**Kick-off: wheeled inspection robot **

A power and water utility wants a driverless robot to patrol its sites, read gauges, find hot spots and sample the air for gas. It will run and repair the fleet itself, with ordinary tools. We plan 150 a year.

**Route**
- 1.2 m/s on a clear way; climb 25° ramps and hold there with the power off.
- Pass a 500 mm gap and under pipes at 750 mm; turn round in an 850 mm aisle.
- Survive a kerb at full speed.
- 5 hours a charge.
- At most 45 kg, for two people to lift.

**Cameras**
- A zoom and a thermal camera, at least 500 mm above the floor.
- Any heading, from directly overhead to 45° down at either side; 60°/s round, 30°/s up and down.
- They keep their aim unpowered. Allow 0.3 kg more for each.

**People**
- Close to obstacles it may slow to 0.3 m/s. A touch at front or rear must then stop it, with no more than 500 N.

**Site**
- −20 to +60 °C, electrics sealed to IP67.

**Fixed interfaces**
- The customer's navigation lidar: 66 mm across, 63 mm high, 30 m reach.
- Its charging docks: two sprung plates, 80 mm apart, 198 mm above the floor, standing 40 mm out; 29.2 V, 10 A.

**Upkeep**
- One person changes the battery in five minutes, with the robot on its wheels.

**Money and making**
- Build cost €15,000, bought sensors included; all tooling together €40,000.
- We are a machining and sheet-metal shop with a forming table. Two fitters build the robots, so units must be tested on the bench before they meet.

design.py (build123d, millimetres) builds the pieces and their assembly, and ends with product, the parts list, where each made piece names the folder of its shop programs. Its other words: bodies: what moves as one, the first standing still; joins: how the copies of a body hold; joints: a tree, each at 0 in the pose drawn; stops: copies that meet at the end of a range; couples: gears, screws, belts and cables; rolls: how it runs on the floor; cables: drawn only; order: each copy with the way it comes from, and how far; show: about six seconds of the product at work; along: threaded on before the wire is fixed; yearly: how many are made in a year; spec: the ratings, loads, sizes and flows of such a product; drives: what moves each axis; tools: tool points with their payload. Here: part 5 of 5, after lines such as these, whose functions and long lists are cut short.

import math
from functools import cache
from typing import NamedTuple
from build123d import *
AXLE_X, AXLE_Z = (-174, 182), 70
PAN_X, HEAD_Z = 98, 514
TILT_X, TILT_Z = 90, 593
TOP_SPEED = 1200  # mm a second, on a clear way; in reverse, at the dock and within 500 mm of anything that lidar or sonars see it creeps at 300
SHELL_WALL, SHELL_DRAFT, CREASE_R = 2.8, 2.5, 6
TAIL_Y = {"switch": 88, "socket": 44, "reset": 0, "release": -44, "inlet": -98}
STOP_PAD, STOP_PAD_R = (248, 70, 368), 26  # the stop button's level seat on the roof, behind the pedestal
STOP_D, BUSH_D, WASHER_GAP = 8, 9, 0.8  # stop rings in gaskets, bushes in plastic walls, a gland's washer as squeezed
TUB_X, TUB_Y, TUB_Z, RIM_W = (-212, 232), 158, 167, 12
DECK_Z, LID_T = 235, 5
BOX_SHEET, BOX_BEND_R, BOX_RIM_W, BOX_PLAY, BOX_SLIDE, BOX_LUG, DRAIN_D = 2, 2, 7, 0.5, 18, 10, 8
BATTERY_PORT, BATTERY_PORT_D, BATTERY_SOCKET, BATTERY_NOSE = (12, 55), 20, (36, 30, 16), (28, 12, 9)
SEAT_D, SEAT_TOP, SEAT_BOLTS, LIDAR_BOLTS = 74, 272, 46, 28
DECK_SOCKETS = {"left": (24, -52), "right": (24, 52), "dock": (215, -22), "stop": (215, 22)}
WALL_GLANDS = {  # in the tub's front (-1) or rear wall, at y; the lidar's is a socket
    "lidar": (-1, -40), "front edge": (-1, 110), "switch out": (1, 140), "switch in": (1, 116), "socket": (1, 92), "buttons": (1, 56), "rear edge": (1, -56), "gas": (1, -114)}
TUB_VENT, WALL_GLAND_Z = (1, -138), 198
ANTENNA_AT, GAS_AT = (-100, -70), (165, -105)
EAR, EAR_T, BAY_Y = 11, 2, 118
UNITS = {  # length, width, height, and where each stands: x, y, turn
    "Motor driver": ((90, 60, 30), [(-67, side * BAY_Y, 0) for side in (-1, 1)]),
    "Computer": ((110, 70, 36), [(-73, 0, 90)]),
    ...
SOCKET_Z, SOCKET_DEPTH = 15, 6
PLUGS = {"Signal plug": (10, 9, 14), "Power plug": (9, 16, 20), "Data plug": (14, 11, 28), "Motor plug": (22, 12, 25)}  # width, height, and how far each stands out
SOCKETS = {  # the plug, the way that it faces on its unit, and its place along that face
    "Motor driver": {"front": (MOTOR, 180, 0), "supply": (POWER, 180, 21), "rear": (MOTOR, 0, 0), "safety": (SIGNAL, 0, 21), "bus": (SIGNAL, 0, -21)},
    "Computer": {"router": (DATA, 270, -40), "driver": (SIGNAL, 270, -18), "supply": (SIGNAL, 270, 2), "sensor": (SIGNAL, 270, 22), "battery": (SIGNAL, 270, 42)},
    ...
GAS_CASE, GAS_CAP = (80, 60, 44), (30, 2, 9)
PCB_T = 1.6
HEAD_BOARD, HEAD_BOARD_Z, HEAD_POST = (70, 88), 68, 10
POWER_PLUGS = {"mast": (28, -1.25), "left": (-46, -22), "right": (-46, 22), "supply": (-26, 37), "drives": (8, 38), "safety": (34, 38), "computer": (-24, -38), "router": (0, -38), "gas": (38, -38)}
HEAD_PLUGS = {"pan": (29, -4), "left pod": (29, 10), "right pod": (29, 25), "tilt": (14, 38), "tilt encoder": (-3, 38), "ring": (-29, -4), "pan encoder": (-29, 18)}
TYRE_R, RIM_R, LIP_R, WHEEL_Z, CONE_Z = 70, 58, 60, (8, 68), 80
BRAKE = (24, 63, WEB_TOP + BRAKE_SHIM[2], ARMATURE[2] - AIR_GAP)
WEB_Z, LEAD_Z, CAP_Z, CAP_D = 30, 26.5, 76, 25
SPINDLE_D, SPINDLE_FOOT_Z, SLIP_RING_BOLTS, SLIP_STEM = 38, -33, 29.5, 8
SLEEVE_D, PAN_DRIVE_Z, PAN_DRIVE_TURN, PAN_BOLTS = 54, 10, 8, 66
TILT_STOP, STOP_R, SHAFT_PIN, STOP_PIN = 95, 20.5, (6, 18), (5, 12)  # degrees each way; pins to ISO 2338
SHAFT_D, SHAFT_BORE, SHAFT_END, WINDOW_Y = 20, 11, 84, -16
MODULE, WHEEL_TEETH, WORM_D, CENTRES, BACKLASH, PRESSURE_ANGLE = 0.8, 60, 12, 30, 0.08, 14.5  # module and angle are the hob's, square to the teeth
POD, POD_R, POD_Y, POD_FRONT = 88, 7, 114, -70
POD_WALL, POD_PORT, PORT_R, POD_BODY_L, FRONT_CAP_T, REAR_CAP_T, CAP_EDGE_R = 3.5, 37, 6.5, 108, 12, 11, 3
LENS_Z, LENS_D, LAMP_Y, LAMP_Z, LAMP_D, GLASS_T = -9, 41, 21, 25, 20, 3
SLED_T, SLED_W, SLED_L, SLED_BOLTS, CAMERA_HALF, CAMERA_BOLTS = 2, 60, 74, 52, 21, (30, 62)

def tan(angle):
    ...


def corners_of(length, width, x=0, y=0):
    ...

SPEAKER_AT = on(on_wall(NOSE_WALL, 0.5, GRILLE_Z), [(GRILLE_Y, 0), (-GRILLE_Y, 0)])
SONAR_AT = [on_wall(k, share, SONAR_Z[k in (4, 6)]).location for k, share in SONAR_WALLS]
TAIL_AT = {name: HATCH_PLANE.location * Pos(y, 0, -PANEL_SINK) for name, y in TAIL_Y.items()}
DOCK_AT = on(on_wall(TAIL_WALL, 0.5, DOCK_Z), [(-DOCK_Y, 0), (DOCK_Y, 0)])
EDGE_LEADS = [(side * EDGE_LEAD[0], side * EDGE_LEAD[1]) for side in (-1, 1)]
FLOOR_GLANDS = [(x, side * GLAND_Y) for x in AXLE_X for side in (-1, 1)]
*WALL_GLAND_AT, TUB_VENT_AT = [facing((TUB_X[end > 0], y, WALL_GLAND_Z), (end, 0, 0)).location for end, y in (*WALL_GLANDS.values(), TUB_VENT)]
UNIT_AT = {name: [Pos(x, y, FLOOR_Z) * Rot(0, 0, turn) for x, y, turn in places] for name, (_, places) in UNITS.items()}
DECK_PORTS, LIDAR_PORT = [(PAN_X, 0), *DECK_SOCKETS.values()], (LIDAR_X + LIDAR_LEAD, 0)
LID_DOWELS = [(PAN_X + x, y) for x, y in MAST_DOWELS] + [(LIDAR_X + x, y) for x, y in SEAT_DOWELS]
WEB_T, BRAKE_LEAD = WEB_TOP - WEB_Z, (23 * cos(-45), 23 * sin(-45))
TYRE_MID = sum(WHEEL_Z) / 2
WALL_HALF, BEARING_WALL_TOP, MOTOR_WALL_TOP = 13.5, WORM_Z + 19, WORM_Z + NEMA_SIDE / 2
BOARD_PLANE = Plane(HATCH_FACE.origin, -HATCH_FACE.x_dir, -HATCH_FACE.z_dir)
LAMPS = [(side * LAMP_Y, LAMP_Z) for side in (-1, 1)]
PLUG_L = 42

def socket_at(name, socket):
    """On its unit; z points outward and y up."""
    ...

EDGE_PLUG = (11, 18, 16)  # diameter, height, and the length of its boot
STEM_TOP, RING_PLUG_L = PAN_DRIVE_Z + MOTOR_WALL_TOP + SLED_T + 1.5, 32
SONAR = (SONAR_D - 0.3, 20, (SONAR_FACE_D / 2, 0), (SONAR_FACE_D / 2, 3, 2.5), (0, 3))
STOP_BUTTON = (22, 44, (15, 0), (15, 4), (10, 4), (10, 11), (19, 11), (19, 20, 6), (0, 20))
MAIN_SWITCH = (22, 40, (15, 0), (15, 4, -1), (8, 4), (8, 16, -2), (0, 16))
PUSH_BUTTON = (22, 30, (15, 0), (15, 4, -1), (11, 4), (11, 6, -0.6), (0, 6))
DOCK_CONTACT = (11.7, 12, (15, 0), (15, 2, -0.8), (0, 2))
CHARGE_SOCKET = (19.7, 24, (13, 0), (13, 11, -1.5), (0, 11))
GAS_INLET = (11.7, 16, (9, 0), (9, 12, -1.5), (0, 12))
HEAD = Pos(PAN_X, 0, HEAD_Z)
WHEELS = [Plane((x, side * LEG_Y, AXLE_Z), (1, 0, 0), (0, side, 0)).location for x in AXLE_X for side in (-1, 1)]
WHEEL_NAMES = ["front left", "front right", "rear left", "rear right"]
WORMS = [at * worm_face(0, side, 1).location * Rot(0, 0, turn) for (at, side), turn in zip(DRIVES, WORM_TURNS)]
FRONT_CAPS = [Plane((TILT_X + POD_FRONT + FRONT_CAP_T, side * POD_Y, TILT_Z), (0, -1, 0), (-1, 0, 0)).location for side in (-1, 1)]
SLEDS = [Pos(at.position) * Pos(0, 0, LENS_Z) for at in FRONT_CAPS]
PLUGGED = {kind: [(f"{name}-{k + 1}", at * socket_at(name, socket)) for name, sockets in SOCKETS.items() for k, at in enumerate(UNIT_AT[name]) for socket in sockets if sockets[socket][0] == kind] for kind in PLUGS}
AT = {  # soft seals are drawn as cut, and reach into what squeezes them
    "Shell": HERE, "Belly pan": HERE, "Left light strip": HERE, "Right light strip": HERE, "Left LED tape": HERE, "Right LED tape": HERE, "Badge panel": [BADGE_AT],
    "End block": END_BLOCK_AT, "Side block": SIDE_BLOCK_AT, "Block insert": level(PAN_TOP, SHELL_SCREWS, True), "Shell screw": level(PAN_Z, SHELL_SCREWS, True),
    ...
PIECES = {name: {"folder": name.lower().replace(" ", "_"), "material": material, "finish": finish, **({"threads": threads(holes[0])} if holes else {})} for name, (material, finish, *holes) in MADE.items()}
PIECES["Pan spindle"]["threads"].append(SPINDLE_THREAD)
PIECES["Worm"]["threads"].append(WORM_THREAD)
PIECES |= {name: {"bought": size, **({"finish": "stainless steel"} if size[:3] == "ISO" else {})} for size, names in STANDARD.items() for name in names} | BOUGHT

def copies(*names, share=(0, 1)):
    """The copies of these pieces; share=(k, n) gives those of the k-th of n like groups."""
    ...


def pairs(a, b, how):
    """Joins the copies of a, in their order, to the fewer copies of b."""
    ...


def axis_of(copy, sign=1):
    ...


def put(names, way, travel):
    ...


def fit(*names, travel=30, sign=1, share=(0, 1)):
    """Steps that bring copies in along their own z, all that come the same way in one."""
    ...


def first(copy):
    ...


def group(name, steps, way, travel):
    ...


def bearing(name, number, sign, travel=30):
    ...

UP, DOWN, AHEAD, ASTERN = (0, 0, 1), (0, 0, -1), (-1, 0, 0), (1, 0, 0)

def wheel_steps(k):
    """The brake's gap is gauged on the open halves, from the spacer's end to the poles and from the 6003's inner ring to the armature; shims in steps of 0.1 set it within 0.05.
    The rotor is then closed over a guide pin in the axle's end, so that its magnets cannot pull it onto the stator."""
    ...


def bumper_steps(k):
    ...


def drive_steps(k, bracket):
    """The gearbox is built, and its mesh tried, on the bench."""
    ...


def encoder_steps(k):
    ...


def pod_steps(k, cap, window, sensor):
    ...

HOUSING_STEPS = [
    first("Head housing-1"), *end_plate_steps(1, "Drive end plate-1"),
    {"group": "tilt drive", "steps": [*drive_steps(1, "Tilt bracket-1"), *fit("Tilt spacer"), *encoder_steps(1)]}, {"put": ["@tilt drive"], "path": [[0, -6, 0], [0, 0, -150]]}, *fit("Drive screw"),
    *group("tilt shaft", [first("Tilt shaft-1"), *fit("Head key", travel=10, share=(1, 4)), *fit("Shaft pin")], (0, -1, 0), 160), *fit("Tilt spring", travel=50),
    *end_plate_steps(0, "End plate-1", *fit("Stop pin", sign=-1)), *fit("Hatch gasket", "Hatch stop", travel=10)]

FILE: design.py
HEAD_STEPS = [
    first("Head base-1"), *fit("Sleeve ring"), *group("sleeve", [first("Pan sleeve-1"), bearing("Pan bearing", 1, -1), *fit("Pan seal")], UP, 20),
    *fit("Pan spindle", travel=60, sign=-1), *fit("Pan spacer", travel=40), bearing("Pan bearing", 2, 1, 40), *fit("Head key", travel=10, share=(0, 4)),
    *group("pan drive", drive_steps(0, "Pan bracket-1"), UP, 50), *fit("Pan screw", "Lock nut"), *encoder_steps(0),
    put(["Slip ring-1", "Slip ring rotor-1"], DOWN, 100), *fit("Slip ring screw", "Slip ring arm", "Arm screw"), *fit("Neck key", travel=10),
    *fit("Head gasket", travel=120), *fit("Head stop", travel=10), *group("housing", HOUSING_STEPS, UP, 130), *fit("Housing screw"),
    *pod_steps(0, "Camera cap-1", "Camera window", "Zoom camera"), *pod_steps(1, "Thermal cap-1", "Thermal window", "Thermal camera"),
    *group("hatch", [first("Head hatch-1"), *fit("Head board post", travel=15, sign=-1), *fit("Head vent", "Head board", "Head board screw")], axis_of("Head hatch-1"), 60), *fit("Hatch screw")]
SHELL_STEPS = [
    first("Shell-1"), *[put([copy], DOWN, 60) for copy in copies("End block", "Side block")], *fit("Block insert", travel=15),
    *[step for side, name in ((-1, "Left"), (1, "Right")) for step in group(name.lower() + " light", [first(f"{name} light strip-1"), put([f"{name} LED tape-1"], (0.6, -0.8 * side, 0), 20)], (-0.6, 0.8 * side, 0), 30)],
    *fit("Badge panel"), *fit("Loudspeaker", "Tail frame", sign=-1), *fit("Panel insert", "Ultrasonic sensor", "Sensor nut", "Dock contact", "Dock nut", "Stop button", "Stop nut", travel=50)]
PANEL_STEPS = [first("Tail panel-1"), *fit("Main switch", "Reset button", "Release button", "Charging socket", "Gas inlet", "Inlet nut", "Socket nut", "Switch nut", travel=50)]
ORDER = [
    first("Tub-1"), *fit("Tub rim", "Box keeper"), *fit("Unit stud", "Power board post", sign=-1), {"put": copies("Tub seam"), "in_place": "poured"},
    *fit("Tub washer", "Wheel socket", "Lidar socket", "Tub gland", "Tub vent", "Gland nut", "Battery washer", "Battery socket", "Battery nut"),
    put(copies("Chassis rail"), UP, 70), *fit("Box hanger", "Hanger screw"), put(copies("Axle bracket"), DOWN, 50), *fit("Bracket screw"),
    put(copies("Pan pillar"), DOWN, 30), *fit("Pillar screw", *UNITS, "Unit nut", "Power board", "Power board screw", travel=70), *fit(*PLUGS, travel=2 * SOCKET_DEPTH),
    *fit("Lid gasket", "Lid stop"),
    *group("deck", [first("Deck lid-1"), *fit("Mast nut", "Lid grommet", "Deck washer", "Small deck washer", "Deck gland", "Deck socket", "Antenna"), put(copies("Dowel pin")[:4], UP, 10),
                    *group("lidar", [first("Lidar seat-1"), put(copies("Dowel pin")[4:], UP, 10), *fit("Lidar"), *fit("Lidar screw", travel=45)], UP, 30), *fit("Seat screw")], UP, 30), *fit("Lid screw"),
    *group("mast", [first("Mast foot-1"), *fit("Mast tube", "Mast top")], UP, 40), *fit("Mast screw", "Gas module", "Gas screw"),
    put(["Belly pan-1"], DOWN, 130), put(copies("Pan bush"), DOWN, 10), put(copies("Bumper carrier"), DOWN, 30), *fit("Carrier screw"), *[step for k in range(4) for step in wheel_steps(k)],
    # Dock contacts and stop button are wired on the bench; their plugs go into the deck through the tail's opening, once the shell is on.
    *group("shell", SHELL_STEPS, UP, 370), *fit("Shell screw", travel=45), *bumper_steps(0), *bumper_steps(1), *group("tail panel", PANEL_STEPS, axis_of("Tail panel-1"), 70), *fit("Panel screw"),
    *fit("Pedestal", travel=170), *fit("Pedestal bush", "Neck", "Neck screw"), *group("head", HEAD_STEPS, UP, 70), *fit("Spindle screw", travel=40),
    # The battery goes in last and comes out first: its box is slid in along the floor, lifted to the tub, and pulled back onto its hangers and into the socket.
    {"group": "battery box", "steps": [first("Battery box-1"), *fit("Battery box rim"), *fit("Box post", sign=-1), {"put": copies("Box seam"), "in_place": "poured"}, *fit("Battery", travel=100), *fit("Battery screw")]},
    {"put": ["@battery box"], "path": [[0, -BOX_SLIDE, 0], [0, 0, -68], [0, 390, 0]]}, *fit("Box screw")]

JOINS = [
    # TIG welds
    *pairs("Tub rim", "Tub", "weld"), *pairs("Battery box rim", "Battery box", "weld"), *pairs("Box keeper", "Tub", "weld"), *pairs("Mast foot", "Mast tube", "weld"), *pairs("Mast top", "Mast tube", "weld"),
    # sealant, potting and self-adhesive sheet; the gaskets' stops are bonded with them, so that none lies loose
    *pairs("Tub seam", "Tub", "glue"), *pairs("Box seam", "Battery box", "glue"), *pairs("Axle potting", "Axle", "glue"), *pairs("Chassis rail", "Tub", "glue"),
    *[join for name, seat in (("Lid", "Tub rim"), ("Head", "Head base"), ("Hatch", "Head housing"), ("Pod", "Pod body")) for part in (" gasket", " stop") for join in pairs(name + part, seat, "glue")],
    # The studs, standoffs and nuts are clinched, the inserts melted in, and the plugs are drawn without their latches
    *[[copy, into, "press"] for kind, places in PLUGGED.items() for copy, (into, _) in zip(copies(kind), places)], *pairs("Box post", "Battery box", "press"), *pairs("Panel insert", "Tail frame", "press"),
    *pairs("Unit stud", "Tub", "press"), *pairs("Power board post", "Tub", "press"), *pairs("Head board post", "Head hatch", "press"), *pairs("Mast nut", "Deck lid", "press"),
    *[[insert, block, "press"] for insert, block in zip(copies("Block insert"), copies("End block", "Side block"))],
    *[[pin, "Deck lid-1" if k < len(LID_DOWELS) else "Lidar seat-1", "press"] for k, pin in enumerate(copies("Dowel pin"))], *pairs("Shaft pin", "Tilt shaft", "press"), *pairs("Stop pin", "End plate", "press"),
    *[[copy, "Shell-1", "glue"] for copy in copies("End block", "Side block", "Left light strip", "Right light strip", "Badge panel", "Tail frame", "Loudspeaker")],
    *pairs("Left LED tape", "Left light strip", "glue"), *pairs("Right LED tape", "Right light strip", "glue"), *pairs("Safety edge", "Bumper bar", "glue"),
    *pairs("Stator", "Stator carrier", "glue"), *pairs("Magnet ring", "Wheel drum", "glue"), *pairs("Tyre", "Wheel drum", "glue"), *pairs("Sensor ring", "Inner cover", "glue"),
    # Outer rings are pressed into their seats by themselves, the wheels' with retaining compound. Inner rings slide on and are clamped or float; those on j5 seats are drawn at their nominal size
    *pairs("Hub cap", "Wheel drum", "press"), *pairs("Wheel seal", "Inner cover", "press"), *pairs("Wheel bearing inner", "Axle", "press"), *pairs("Hub bearing inner", "Worm", "press"),
    *pairs("Wheel bearing outer", "Wheel drum", "press"), *pairs("Cover bearing outer", "Inner cover", "press"), *pairs("Pan bearing outer", "Pan sleeve", "press"), *pairs("Pan seal", "Pan sleeve", "press"),
    *[[f"{name}-{k + 1}", plate, "press"] for name in ("Tilt bearing outer", "Tilt seal") for k, plate in enumerate(("End plate-1", "Drive end plate-1"))],
    ["Tilt spacer-1", "Worm wheel-2", "glue"], *pairs("Encoder ring", "Worm wheel", "glue"),
    *pairs("Camera window", "Camera cap", "glue"), *pairs("Thermal window", "Thermal cap", "glue"), *pairs("Lamp window", "Camera cap", "glue"), *pairs("Lamp", "Camera cap", "glue")]

WORM_PARTS = ("Worm", "Worm set screw", "Worm nut", "Worm bearing inner", "Hub bearing inner", "Stepper shaft")
BODIES = {
    "chassis": [],
    **{name + " wheel": copies("Inner cover", "Wheel drum", "Tyre", "Magnet ring", "Ring pin", "Bearing plate", "Brake armature", "Brake spring", "Armature screw", "Sensor ring", "Wheel seal", "Wheel vent", "Wheel bearing outer",
                               "Cover bearing outer", "Cover ring", "Cover screw", "Hub cap", share=(k, 4)) for k, name in enumerate(WHEEL_NAMES)},
    "head": copies("Head base", "Head vent", "Head gasket", "Head stop", "Head housing", "Housing screw", "Pan sleeve", "Sleeve ring", "Pan seal", "Pan bearing outer", "Pan screw", "Pan bracket", "Tilt bracket", "Stepper", "Stepper screw",
                   "Worm bearing outer", "Hub bearing outer", "Bearing retainer", "Retainer screw", "Encoder pillar", "Encoder reader", "Encoder screw", "Slip ring rotor", "Slip ring arm", "Arm screw",
                   "Head hatch", "Hatch gasket", "Hatch stop", "Hatch screw", "Head board post", "Head board", "Head board screw",
                   "End plate", "Drive end plate", "Stop pin", "Plate ring", "Tilt seal", "Tilt bearing outer", "Plate screw", "Drive screw"),
    "pods": [*copies("Tilt shaft", "Shaft pin", "Tilt spacer", "Tilt spring", "Tilt bearing inner", "Pod hub", "Hub screw", "Hub set screw", "Pod ring", "Pod body", "Pod gasket", "Pod stop", "Camera cap", "Thermal cap", "Rear cap",
                     "Pod screw", "Camera window", "Thermal window", "Lamp window", "Lamp", "Camera sled", "Sled screw", "Zoom camera", "Thermal camera", "Camera screw"), *copies("Head key")[1:], "Worm wheel-2", "Encoder ring-2"],
    "pan worm": copies(*WORM_PARTS, share=(0, 2)), "tilt worm": copies(*WORM_PARTS, share=(1, 2))}


def run(d, corners, body="chassis", frame=Pos()):
    """Points and directions along straight runs, which are joined by bends of 3.2 diameters' radius."""
    points = [(frame * Pos(*corner)).position for corner in corners]
    ways = [(b - a).normalized() for a, b in zip(points, points[1:])]
    through = [(points[0], ways[0])]
    for corner, before, after in zip(points[1:], ways, ways[1:]):
        setback = 3.2 * d * tan(before.get_angle(after) / 2)
        through += [(corner - before * setback, before), (corner + after * setback, after)]
    return [[body, list(point), list(way)] for point, way in [*through, (points[-1], ways[-1])]]


def cable(d, corners, body="chassis", frame=Pos(), finish="black rubber"):
    return {"d": d, "finish": finish, "through": run(d, corners, body, frame)}


def behind(at, *depths):
    """Corners on the axis of a fitting, behind its panel."""
    return [tuple((at * Pos(0, 0, -depth)).position) for depth in depths]


LEVELS = {3: 208, 4: 212, 5: 217, 6: 223}  # the height at which leads of each diameter cross the tub, over units and rails


def power_plug(name, z):
    """From a plug of the power board up to z."""
    x, y, board = (AT["Power board"][0] * Pos(*POWER_PLUGS[name], PCB_T)).position
    return [(x, y, board), (x, y, z)]


def unit_plug(name, socket, straight, k=0):
    """From the back of a unit's plug straight on."""
    out = PLUGS[SOCKETS[name][socket][0]][2]
    return behind(UNIT_AT[name][k] * socket_at(name, socket), -out, -out - straight)


def rise(name, socket, d, k=0, z=None):
    """From the back of a unit's plug round a bend, and up to its level."""
    start, corner = unit_plug(name, socket, 3.2 * d + 1, k)
    return [start, corner, (*corner[:2], z or LEVELS[d])]


def from_top(name, x, y, z):
    """A lead that leaves the top of its unit."""
    x, y, lid = (UNIT_AT[name][0] * Pos(x, y, UNITS[name][0][2])).position
    return [(x, y, lid), (x, y, z)]


def link(d, start, end, *via, finish="black rubber"):
    """Across the tub, between two ends that have risen to their level."""
    return cable(d, [*start, *[(*point, start[-1][2])[:3] for point in via], *end[::-1]], finish=finish)


def deck_socket(name, z, dx=0, dy=0):
    """From one of the deck's sockets down, or from its plug up, to z."""
    x, y = DECK_SOCKETS[name]
    return [(x + dx, y + dy, DECK_Z + WASHER_GAP + (PLUG_L if z > DECK_Z else -8)), (x + dx, y + dy, z)]


def head_plug(name, out):
    """From a plug of the head board forward, in the head."""
    return behind(BOARD_PLANE.offset(HEAD_POST + PCB_T).location * Pos(*HEAD_PLUGS[name]), 0, -out)


def up_the_mast(side):
    """Two coils of slack let the head be lifted until its plug is clear of the neck."""
    coils = [(PAN_X + side * x, side * y, 300 + 15 * k) for k, (x, y) in enumerate((corners_of(28, 28) * 3)[2:10])]
    return [(PAN_X, side * 2.2, 275), *coils, (PAN_X, side * 2.2, 430), (PAN_X, side * 2.2, HEAD_Z + SPINDLE_FOOT_Z - RING_PLUG_L)]


def through_wall(name, outside, inside):
    """Corners on the axis of one of the tub's glands, before and behind it."""
    return behind(WALL_GLAND_AT[list(WALL_GLANDS).index(name)], -outside, inside)


def from_tail(name, depth, port, dy=0, inside=18):
    """From a fitting on the tail panel into the tub, by a loop that lets the panel be drawn out 100 mm."""
    y = TAIL_Y[name] + dy
    return [*behind(Pos(0, dy) * TAIL_AT[name], depth, 90), (190, y, DECK_Z + 11), (262, y, DECK_Z + 11), *through_wall(port, 52, inside)]


def dock_cable(k):
    """From a contact up past the tail's opening, with slack to draw its plug from the deck; four poles share each core."""
    side, finish = ((-1, "black rubber"), (1, "red rubber"))[k]
    y = DECK_SOCKETS["dock"][1] + 1.6 * side
    return cable(3, [*behind(DOCK_AT[k], DOCK_CONTACT[1], 34), (266, y, 232), (266, y, 258), (238, y, 258), (238, y, 308), *deck_socket("dock", 308, dy=1.6 * side)[::-1]], finish=finish)


def battery_lead(dx, dy, z):
    x, y = BATTERY_PORT[0] + dx, BATTERY_PORT[1] + dy
    return [(x, y, TUB_Z - WASHER_GAP + 9), (x, y, z)]


def edge_lead(k):
    """From the plug behind the bar, with a bow for the bumper's travel, over the leaf and up through the belly pan."""
    d, height, boot = EDGE_PLUG
    start, bend, (x, y, _) = (tuple((AT["Edge plug"][k] * Pos(-boot - more, 0, height - d / 2)).position) for more in (0, 8, 22))
    return [start, bend, (x, y, 112), (*EDGE_LEADS[k], 112), (*EDGE_LEADS[k], 150)]


def wheel_cables(k):
    """From the axle to the wheel's plug, from its socket to the driver, and inside the motor."""
    at = WHEELS[k]
    x, y = FLOOR_GLANDS[k]
    driver = rise("Motor driver", ("front", "rear")[k // 2], 6, k % 2)
    return [cable(6, [tuple((at * Pos(0, 0, 17)).position), (x, y, AXLE_Z), (x, y, TUB_Z - WASHER_GAP - PLUG_L)]),
            link(6, [(x, y, TUB_Z - WASHER_GAP + 8), (x, y, LEVELS[6])], driver, *[(x, driver[0][1])] * (k // 2)),
            cable(2.4, [(0, 0, 17), (0, 0, 26), (29, 0, 26), (29, 9, 16), (31.5, 19, 16)], frame=at),
            cable(1.2, [(0, -2, 17), (0, -2, LEAD_Z), (16, -2, LEAD_Z), (*BRAKE_LEAD, LEAD_Z - 1), (*BRAKE_LEAD, BRAKE[2])], frame=at),
            cable(1.2, [(0, 2, 17), (0, 2, LEAD_Z), (15, 2, LEAD_Z), (20, 8, LEAD_Z - 2), (22, 15, LEAD_Z - 2), (22, 15, WEB_Z - PCB_T)], frame=at)]


def side_cables(k):
    """From the power board to the deck's socket, by a loop that lets the lid be lifted 140 mm, and from its plug to the light strip, the loudspeaker and the two ultrasonic sensors of one side."""
    side, name = ((-1, "left"), (1, "right"))[k]

    def to_flank(dx, dy, z):
        x = DECK_SOCKETS[name][0] + dx
        return [*deck_socket(name, 294 - dy, dx, side * dy), (x, side * (184 - dy), 294 - dy), (x, side * (184 - dy), z)]

    loop = ([(56, 12), (96, 12), (96, -52)], [(134, 46), (134, 12), (66, 20), (66, 56)])[k]
    return [link(5, power_plug(name, 196 + 5 * k), deck_socket(name, 201), *loop),
            cable(3, [*to_flank(1.6, -1.6, 214), (25.6, side * 204.8, 214)]),
            cable(3, [*to_flank(-1.6, 1.6, 176), (-222, side * 182, 176), (-250, side * 110, 165), *behind(SPEAKER_AT[k], 40, SHELL_WALL + 19)]),
            cable(3, [*to_flank(-1.6, -1.6, 172), (-212, side * 186, 172), (-236, side * 150, 164), *behind(SONAR_AT[k], 33, SONAR[1])]),
            cable(3, [*to_flank(1.6, 1.6, 180), (240, side * 182, 180), (258, side * 166, 178), *behind(SONAR_AT[2 + k], 33, SONAR[1])])]


def pod_cable(k):
    """Stands in a free loop, long enough for the stops and the open hatch, before the tilt shaft's window, and goes along the shaft to its camera."""
    side, (x, z) = (-1, 1)[k], (TILT_X - PAN_X, TILT_Z - HEAD_Z)
    y, z = WINDOW_Y - 6 * side, z + 1.8 * side
    fixed = head_plug(("left pod", "right pod")[k], 20)
    through = run(3, [*fixed, (62, y - 6, 126), (30, y - 6, 126), (34, y - 6, 100)], "head", HEAD)[:-1] + run(3, [(x + 20, y, z), (x, y, z), (x, side * (POD_Y - CAMERA_HALF + 1), z)], "pods", HEAD)
    return {"d": 3, "finish": "black rubber", "through": through}


# Rail     Source                              Loads, and the cable that reaches them
# 25.6 V   battery, 30 Ah, 40 A at most        2 x 6 mm2 to the fuse block, 2 x 4 mm2 out to the main switch (a 30 A breaker) and back; the battery's gauge reports to the computer by CAN
# charge   dock or socket, 29.2 V 10 A         two contacts on the tail, which the robot backs against, and the socket for a hand charger; each by its diode, so that they are dead off the charger
# drives   contactor, 24 V 2 x 14 A peak       a thin-wall pair of 2.5 mm2 to each side's dual driver; one hybrid cable from a driver to each wheel: 3 phases of 12 A peak, brake, Hall sensors, encoder and thermistor (5 V)
# brakes   fuse block (5 A), brake converter   a pair of 1 mm2 to the safety relay: brakes 4 x 0.5 A, relay and contactor coil 0.3 A. It holds 24 V within 1% from a flat battery to the charger's 29.2 V,
#                                              where the brakes are free from 21.6 to 25.4, and draws 2.9 A at most. Two contacts of the relay in series feed them, not the drivers' link;
#                                              with both safe-torque-off lines in one cable to each driver, whose switch only passes it on to the wheel
# 24 V     fuse block (10 A), power board      computer 1 A, on a 3 A fuse; head 0.6 A and its steppers 1.5 A, each on a 2 A fuse, by the mast cable and the slip ring; with the 12 V, 4.2 A in the board's 7 A fuse
# 12 V     power board, step-down, 3 A         router 0.35 A, and by its cable the lidar 0.7 A; gas module 0.25 A; light strips 2 x 0.35 A, switched; loudspeakers' amplifier
# 5 V      power board, step-down, 0.15 A      four ultrasonic sensors; 3.3 V for controller and CAN. The inertial sensor hangs on the computer's USB.
# head     head board, from 24 V               two stepper drivers of 1.5 A; 12 V 0.8 A for cameras and lamps; 3.3 V for controller, CAN and both encoders
# Stop button or safety edge: the safety relay at once takes off the torque, the brakes' supply and the steppers' 24 V, which comes to it from their fuse and goes back by the power board and the slip ring.
# What the wheels generate flows to the battery until the contactor drops, a second later; its mirror contact must answer before the next start, which precharges the drivers.
# After the stop button only the reset button starts it again. After an edge, the computer may ask to back off: the relay mutes that edge for 2 s, while the drivers report creep speed away from it.
# The release button, while it is held, feeds the brakes alone, with the torque off, so that the robot can be pushed; with a flat battery it works from a charger or booster at the socket.
# A charger on the socket bars all driving. The mast's gland has a two-hole seal.
# On patrol: brakes 48 W, computer 25, driving 20, lidar 8, lights 8, cameras 7, relay and contactor 7, boards 5, router 4, gas 3, brake converter 2: 137 W, so 90% of 768 Wh last 5 h. At a halt, the steppers take the brakes' share.
CABLES = [
    # battery, main switch, charging, contactor, drivers
    link(5, battery_lead(3, 0, LEVELS[5]), rise("Fuse block", "plus", 5), finish="red rubber"), link(5, battery_lead(-2, 4, LEVELS[5]), rise("Fuse block", "minus", 5)),
    link(3, battery_lead(-3, -4, LEVELS[3]), rise("Computer", "battery", 3)),
    *[cable(5, [*from_tail("switch", MAIN_SWITCH[1], port, dy), *unit_plug("Fuse block", port, 16)[::-1]], finish="red rubber") for port, dy in (("switch in", -3), ("switch out", 3))],
    cable(5, [*from_tail("socket", CHARGE_SOCKET[1], "socket"), *unit_plug("Fuse block", "socket", 26)[::-1]]),
    dock_cable(0), dock_cable(1), link(5, deck_socket("dock", 211), rise("Fuse block", "dock", 5), (194, -22), (172, -22, 217), (130, -22, 217), (168, 80, 217)),
    link(6, rise("Fuse block", "contactor", 6), rise("Contactor", "supply", 6)),
    link(6, rise("Contactor", "left", 6), rise("Motor driver", "supply", 6, 0)),
    link(6, rise("Contactor", "right", 6), rise("Motor driver", "supply", 6, 1), (-50, -108), (-50, 97)),
    *[one for k in range(4) for one in wheel_cables(k)],
    # the brakes' supply
    link(4, rise("Fuse block", "converter", 4), from_top("Brake converter", -15, 18, LEVELS[4]), (128, 141), (128, -100)),
    link(4, from_top("Brake converter", 15, 18, LEVELS[4]), rise("Safety relay", "supply", 4)),
    # stop button, the tail's buttons, safety edges, the contactor's coil and mirror contact, and safe torque off with the brakes' supply
    cable(4, [*behind(Pos(STOP_PAD), STOP_BUTTON[1], 62), (172, STOP_PAD[1], 306), (172, DECK_SOCKETS["stop"][1], 306), *deck_socket("stop", 306)[::-1]]),
    link(4, deck_socket("stop", 204), rise("Safety relay", "stop", 4), (215, -10), (146, -10), (146, 18, 212), (190, 18, 212)),
    cable(4, [*from_tail("reset", PUSH_BUTTON[1], "buttons", inside=12), *unit_plug("Safety relay", "buttons", 20)[::-1]]),
    cable(2.5, [*behind(TAIL_AT["release"], PUSH_BUTTON[1], 40), *behind(Pos(0, -5) * TAIL_AT["reset"], 40, PUSH_BUTTON[1])]),
    cable(3, [*edge_lead(0), *through_wall("front edge", 42, 16), (-165, 82, LEVELS[3]), (162, 82, LEVELS[3]), *rise("Safety relay", "front edge", 3)[::-1]]),
    cable(3, [*edge_lead(1), *through_wall("rear edge", 38, 12), *unit_plug("Safety relay", "rear edge", 22)[::-1]]),
    link(3, rise("Safety relay", "coil", 3), rise("Contactor", "coil", 3), (172, -80), (133, -80)),
    link(4, rise("Safety relay", "left", 4, z=211), rise("Motor driver", "safety", 4, 0), (140, -70, 217), (20, -70, 217)),
    link(4, rise("Safety relay", "right", 4), rise("Motor driver", "safety", 4, 1), (172, 150), (25, 150)),
    # power board
    link(4, power_plug("supply", LEVELS[4]), rise("Fuse block", "board", 4)),
    link(3, power_plug("safety", LEVELS[3]), rise("Safety relay", "board", 3)),
    link(3, power_plug("drives", LEVELS[3]), rise("Motor driver", "bus", 3, 1, 212), (60, 66, 212)),
    link(4, power_plug("computer", LEVELS[4]), rise("Computer", "supply", 4)),
    link(3, power_plug("router", LEVELS[3]), rise("Router", "supply", 3), (-30, 12)),
    cable(4, [(GAS_AT[0] + GAS_CASE[0] / 2, -124, DECK_Z + 11), (262, -124, DECK_Z + 11), *through_wall("gas", 52, 32), (165, -BAY_Y, LEVELS[4]), (60, -BAY_Y, LEVELS[4]), *power_plug("gas", LEVELS[4])[::-1]]),
    cable(6, [(GAS_AT[0] + GAS_CASE[0] / 2, -124, 268), (230, -124, 268), (230, -166, 278), (140, -166, 288), (140, -110, 300), (205, -98, 296),
              *behind(TAIL_AT["inlet"], 40, GAS_INLET[1])], finish="white rubber"),  # sampling hose
    *side_cables(0), *side_cables(1),
    # computer and router; the leads of antenna and lidar have loops that let the lid be lifted
    link(3, rise("Computer", "driver", 3), rise("Motor driver", "bus", 3, 0)),
    link(5, rise("Computer", "router", 5), rise("Router", "computer", 5), (-70, -44)),
    link(3, from_top("Inertial sensor", 10, 0, 212), rise("Computer", "sensor", 3, z=212), (-160, 134), (-110, 100)),

    link(3, [(*ANTENNA_AT, DECK_Z + WASHER_GAP - 10), (*ANTENNA_AT, 212)], rise("Router", "antenna", 3, z=212), (-100, 5), (-184, 5)),
    cable(5, [(*LIDAR_PORT, SEAT_TOP), (*LIDAR_PORT, WALL_GLAND_Z), (LIDAR_PORT[0], 40, WALL_GLAND_Z), (-272, 40, WALL_GLAND_Z), *through_wall("lidar", 60, -WASHER_GAP - PLUG_L)]),
    cable(5, [*through_wall("lidar", WASHER_GAP - 8, 16), (-157, -36, LEVELS[5]), *rise("Router", "lidar", 5)[::-1]]),
    # up the mast to the slip ring, with slack for lifting the lid: supplies and CAN, and Ethernet
    cable(4, [*power_plug("mast", 206), (78, -62, 206), (108, -62, 206), (108, -28, 213), (PAN_X, -2.2, 213), *up_the_mast(-1)]),
    cable(4, [*up_the_mast(1)[::-1], (PAN_X, 2.2, 213), (60, 32, 217), (-70, 32, 217), *rise("Router", "mast", 4, z=217)[::-1]]),
    # head: slip ring, steppers, encoders, pods; each has 60 mm to spare for the hatch
    cable(3, [(0, 0, STEM_TOP), (0, 0, 69), (45, 4, 69), (48, 22, 20), (75, 29, 20), *head_plug("ring", 26)[::-1]], "head", HEAD),
    cable(3, [(70, -18, PAN_DRIVE_Z + MOTOR_WALL_TOP), (70, -18, 66), (30, -19, 66), (30, -41, 66), (62, -41, 65), *head_plug("pan", 18)[::-1]], "head", HEAD),
    cable(3, [(68, -1, 100), (68, -11, 100), (42, -11, 100), (42, -9, 72), (80, -7, 72), *head_plug("tilt", 20)[::-1]], "head", HEAD),
    cable(2, [(-20.3, -5.4, 44.6), (-20.3, -5.4, 51.5), (-20, 12, 51.5), (30, 12, 51.5), (42, 38, 38), (42, 38, 16), (82, 38, 16), (82, 38, 72), *head_plug("pan encoder", 19)[::-1]], "head", HEAD),
    cable(2, [(-28.9, 9.4, 80.8), (-28.9, 1, 80.8), (-28.9, 1, 97), (8, 1, 97), (18, -5, 94), (36, -4, 80), (58, 14, 80), (58, 14, 30), (86, 14, 30), *head_plug("tilt encoder", 14)[::-1]], "head", HEAD),
    pod_cable(0), pod_cable(1),
    *[cable(1.5, [(30, y / 2, CAMERA_HALF), (30, y / 2, z - LENS_Z), (14, y, z - LENS_Z), (0, y, z - LENS_Z)], "pods", SLEDS[0]) for y, z in LAMPS]]

product = {
    "name": "Wheeled inspection robot",
    "yearly": 150,
    "pieces": PIECES,
    "bodies": BODIES,
    "joins": JOINS,
    "joints": [
        *[{"name": name, "type": "hinge", "on": "chassis", "moves": name + " wheel", "at": list((at * Pos(0, 0, TYRE_MID)).position), "axis": [0, -1, 0]} for name, at in zip(WHEEL_NAMES, WHEELS)],
        {"name": "pan", "type": "hinge", "on": "chassis", "moves": "head", "at": [PAN_X, 0, HEAD_Z], "axis": [0, 0, 1]},
        # The controller keeps the tilt within 90 degrees each way, by the absolute encoder.
        {"name": "tilt", "type": "hinge", "on": "head", "moves": "pods", "at": [TILT_X, 0, TILT_Z], "axis": [0, 1, 0], "range": [-TILT_STOP, TILT_STOP]},
        *[{"name": name + " motor", "type": "hinge", "on": "head", "moves": name + " worm", "at": list(at.position), "axis": list(at.z_axis.direction)} for name, at in zip(("pan", "tilt"), WORMS)]],
    "stops": [{"joint": "tilt", "at": side * TILT_STOP, "between": ["Shaft pin-1", pin]} for side, pin in zip((1, -1), copies("Stop pin"))],
    "couples": [{"follows": "pan motor", "drive": "pan", "ratio": WHEEL_TEETH, "between": ["Worm-1", "Worm wheel-1"]},
                {"follows": "tilt motor", "drive": "tilt", "ratio": -WHEEL_TEETH, "between": ["Worm-2", "Worm wheel-2"]}],
    # Turning on the spot at a friction of 1, a rear wheel needs 6.4 N m on a level floor, within its rating, and 10.4 while a front wheel is lifted, within its peak.
    # The greased worms lock by themselves, and pass 27%: 0.55 N m x 60 x 0.27 gives 8.9 N m at most; at the pan's 600 rpm half of it is left.
    "drives": [*[{"joint": name, "by": [f"Stator-{k + 1}", f"Magnet ring-{k + 1}"], "rated": 6.6, "peak": 12, "speed": round(math.degrees(TOP_SPEED / TYRE_R)), "brake": True} for k, name in enumerate(WHEEL_NAMES)],
               {"joint": "pan", "by": ["Stepper-1", "Stepper shaft-1"], "rated": 4, "peak": 8, "speed": 60}, {"joint": "tilt", "by": ["Stepper-2", "Stepper shaft-2"], "rated": 4, "peak": 8, "speed": 30}],
    # The pods carry only their own cameras: 0.3 kg each is a reserve for heavier ones.
    "tools": [{"on": cap, "at": list((at * Pos(0, LENS_Z, FRONT_CAP_T)).position), "payload_kg": 0.3} for cap, at in zip(("Camera cap-1", "Thermal cap-1"), FRONT_CAPS)],
    "rolls": {"along": [-1, 0, 0], "wheels": [[name, f"Tyre-{k + 1}"] for k, name in enumerate(WHEEL_NAMES)]},
    "cables": CABLES,
    "order": ORDER,
    "show": [{"light": True, "seconds": 0.3}, {"move": {"roll": 450}, "seconds": 1.5}, {"move": {"pan": -70, "tilt": 35}, "seconds": 1.3}, {"move": {"pan": 110, "tilt": -55}, "seconds": 3},
             {"move": {"pan": 0, "tilt": 0, "roll": 0}, "seconds": 2}],
    "spec": {"size": [640, 430, 660], "grams": 40600, "volts": 25.6, "watts": 137, "ip": 67, "run_hours": 5},
}
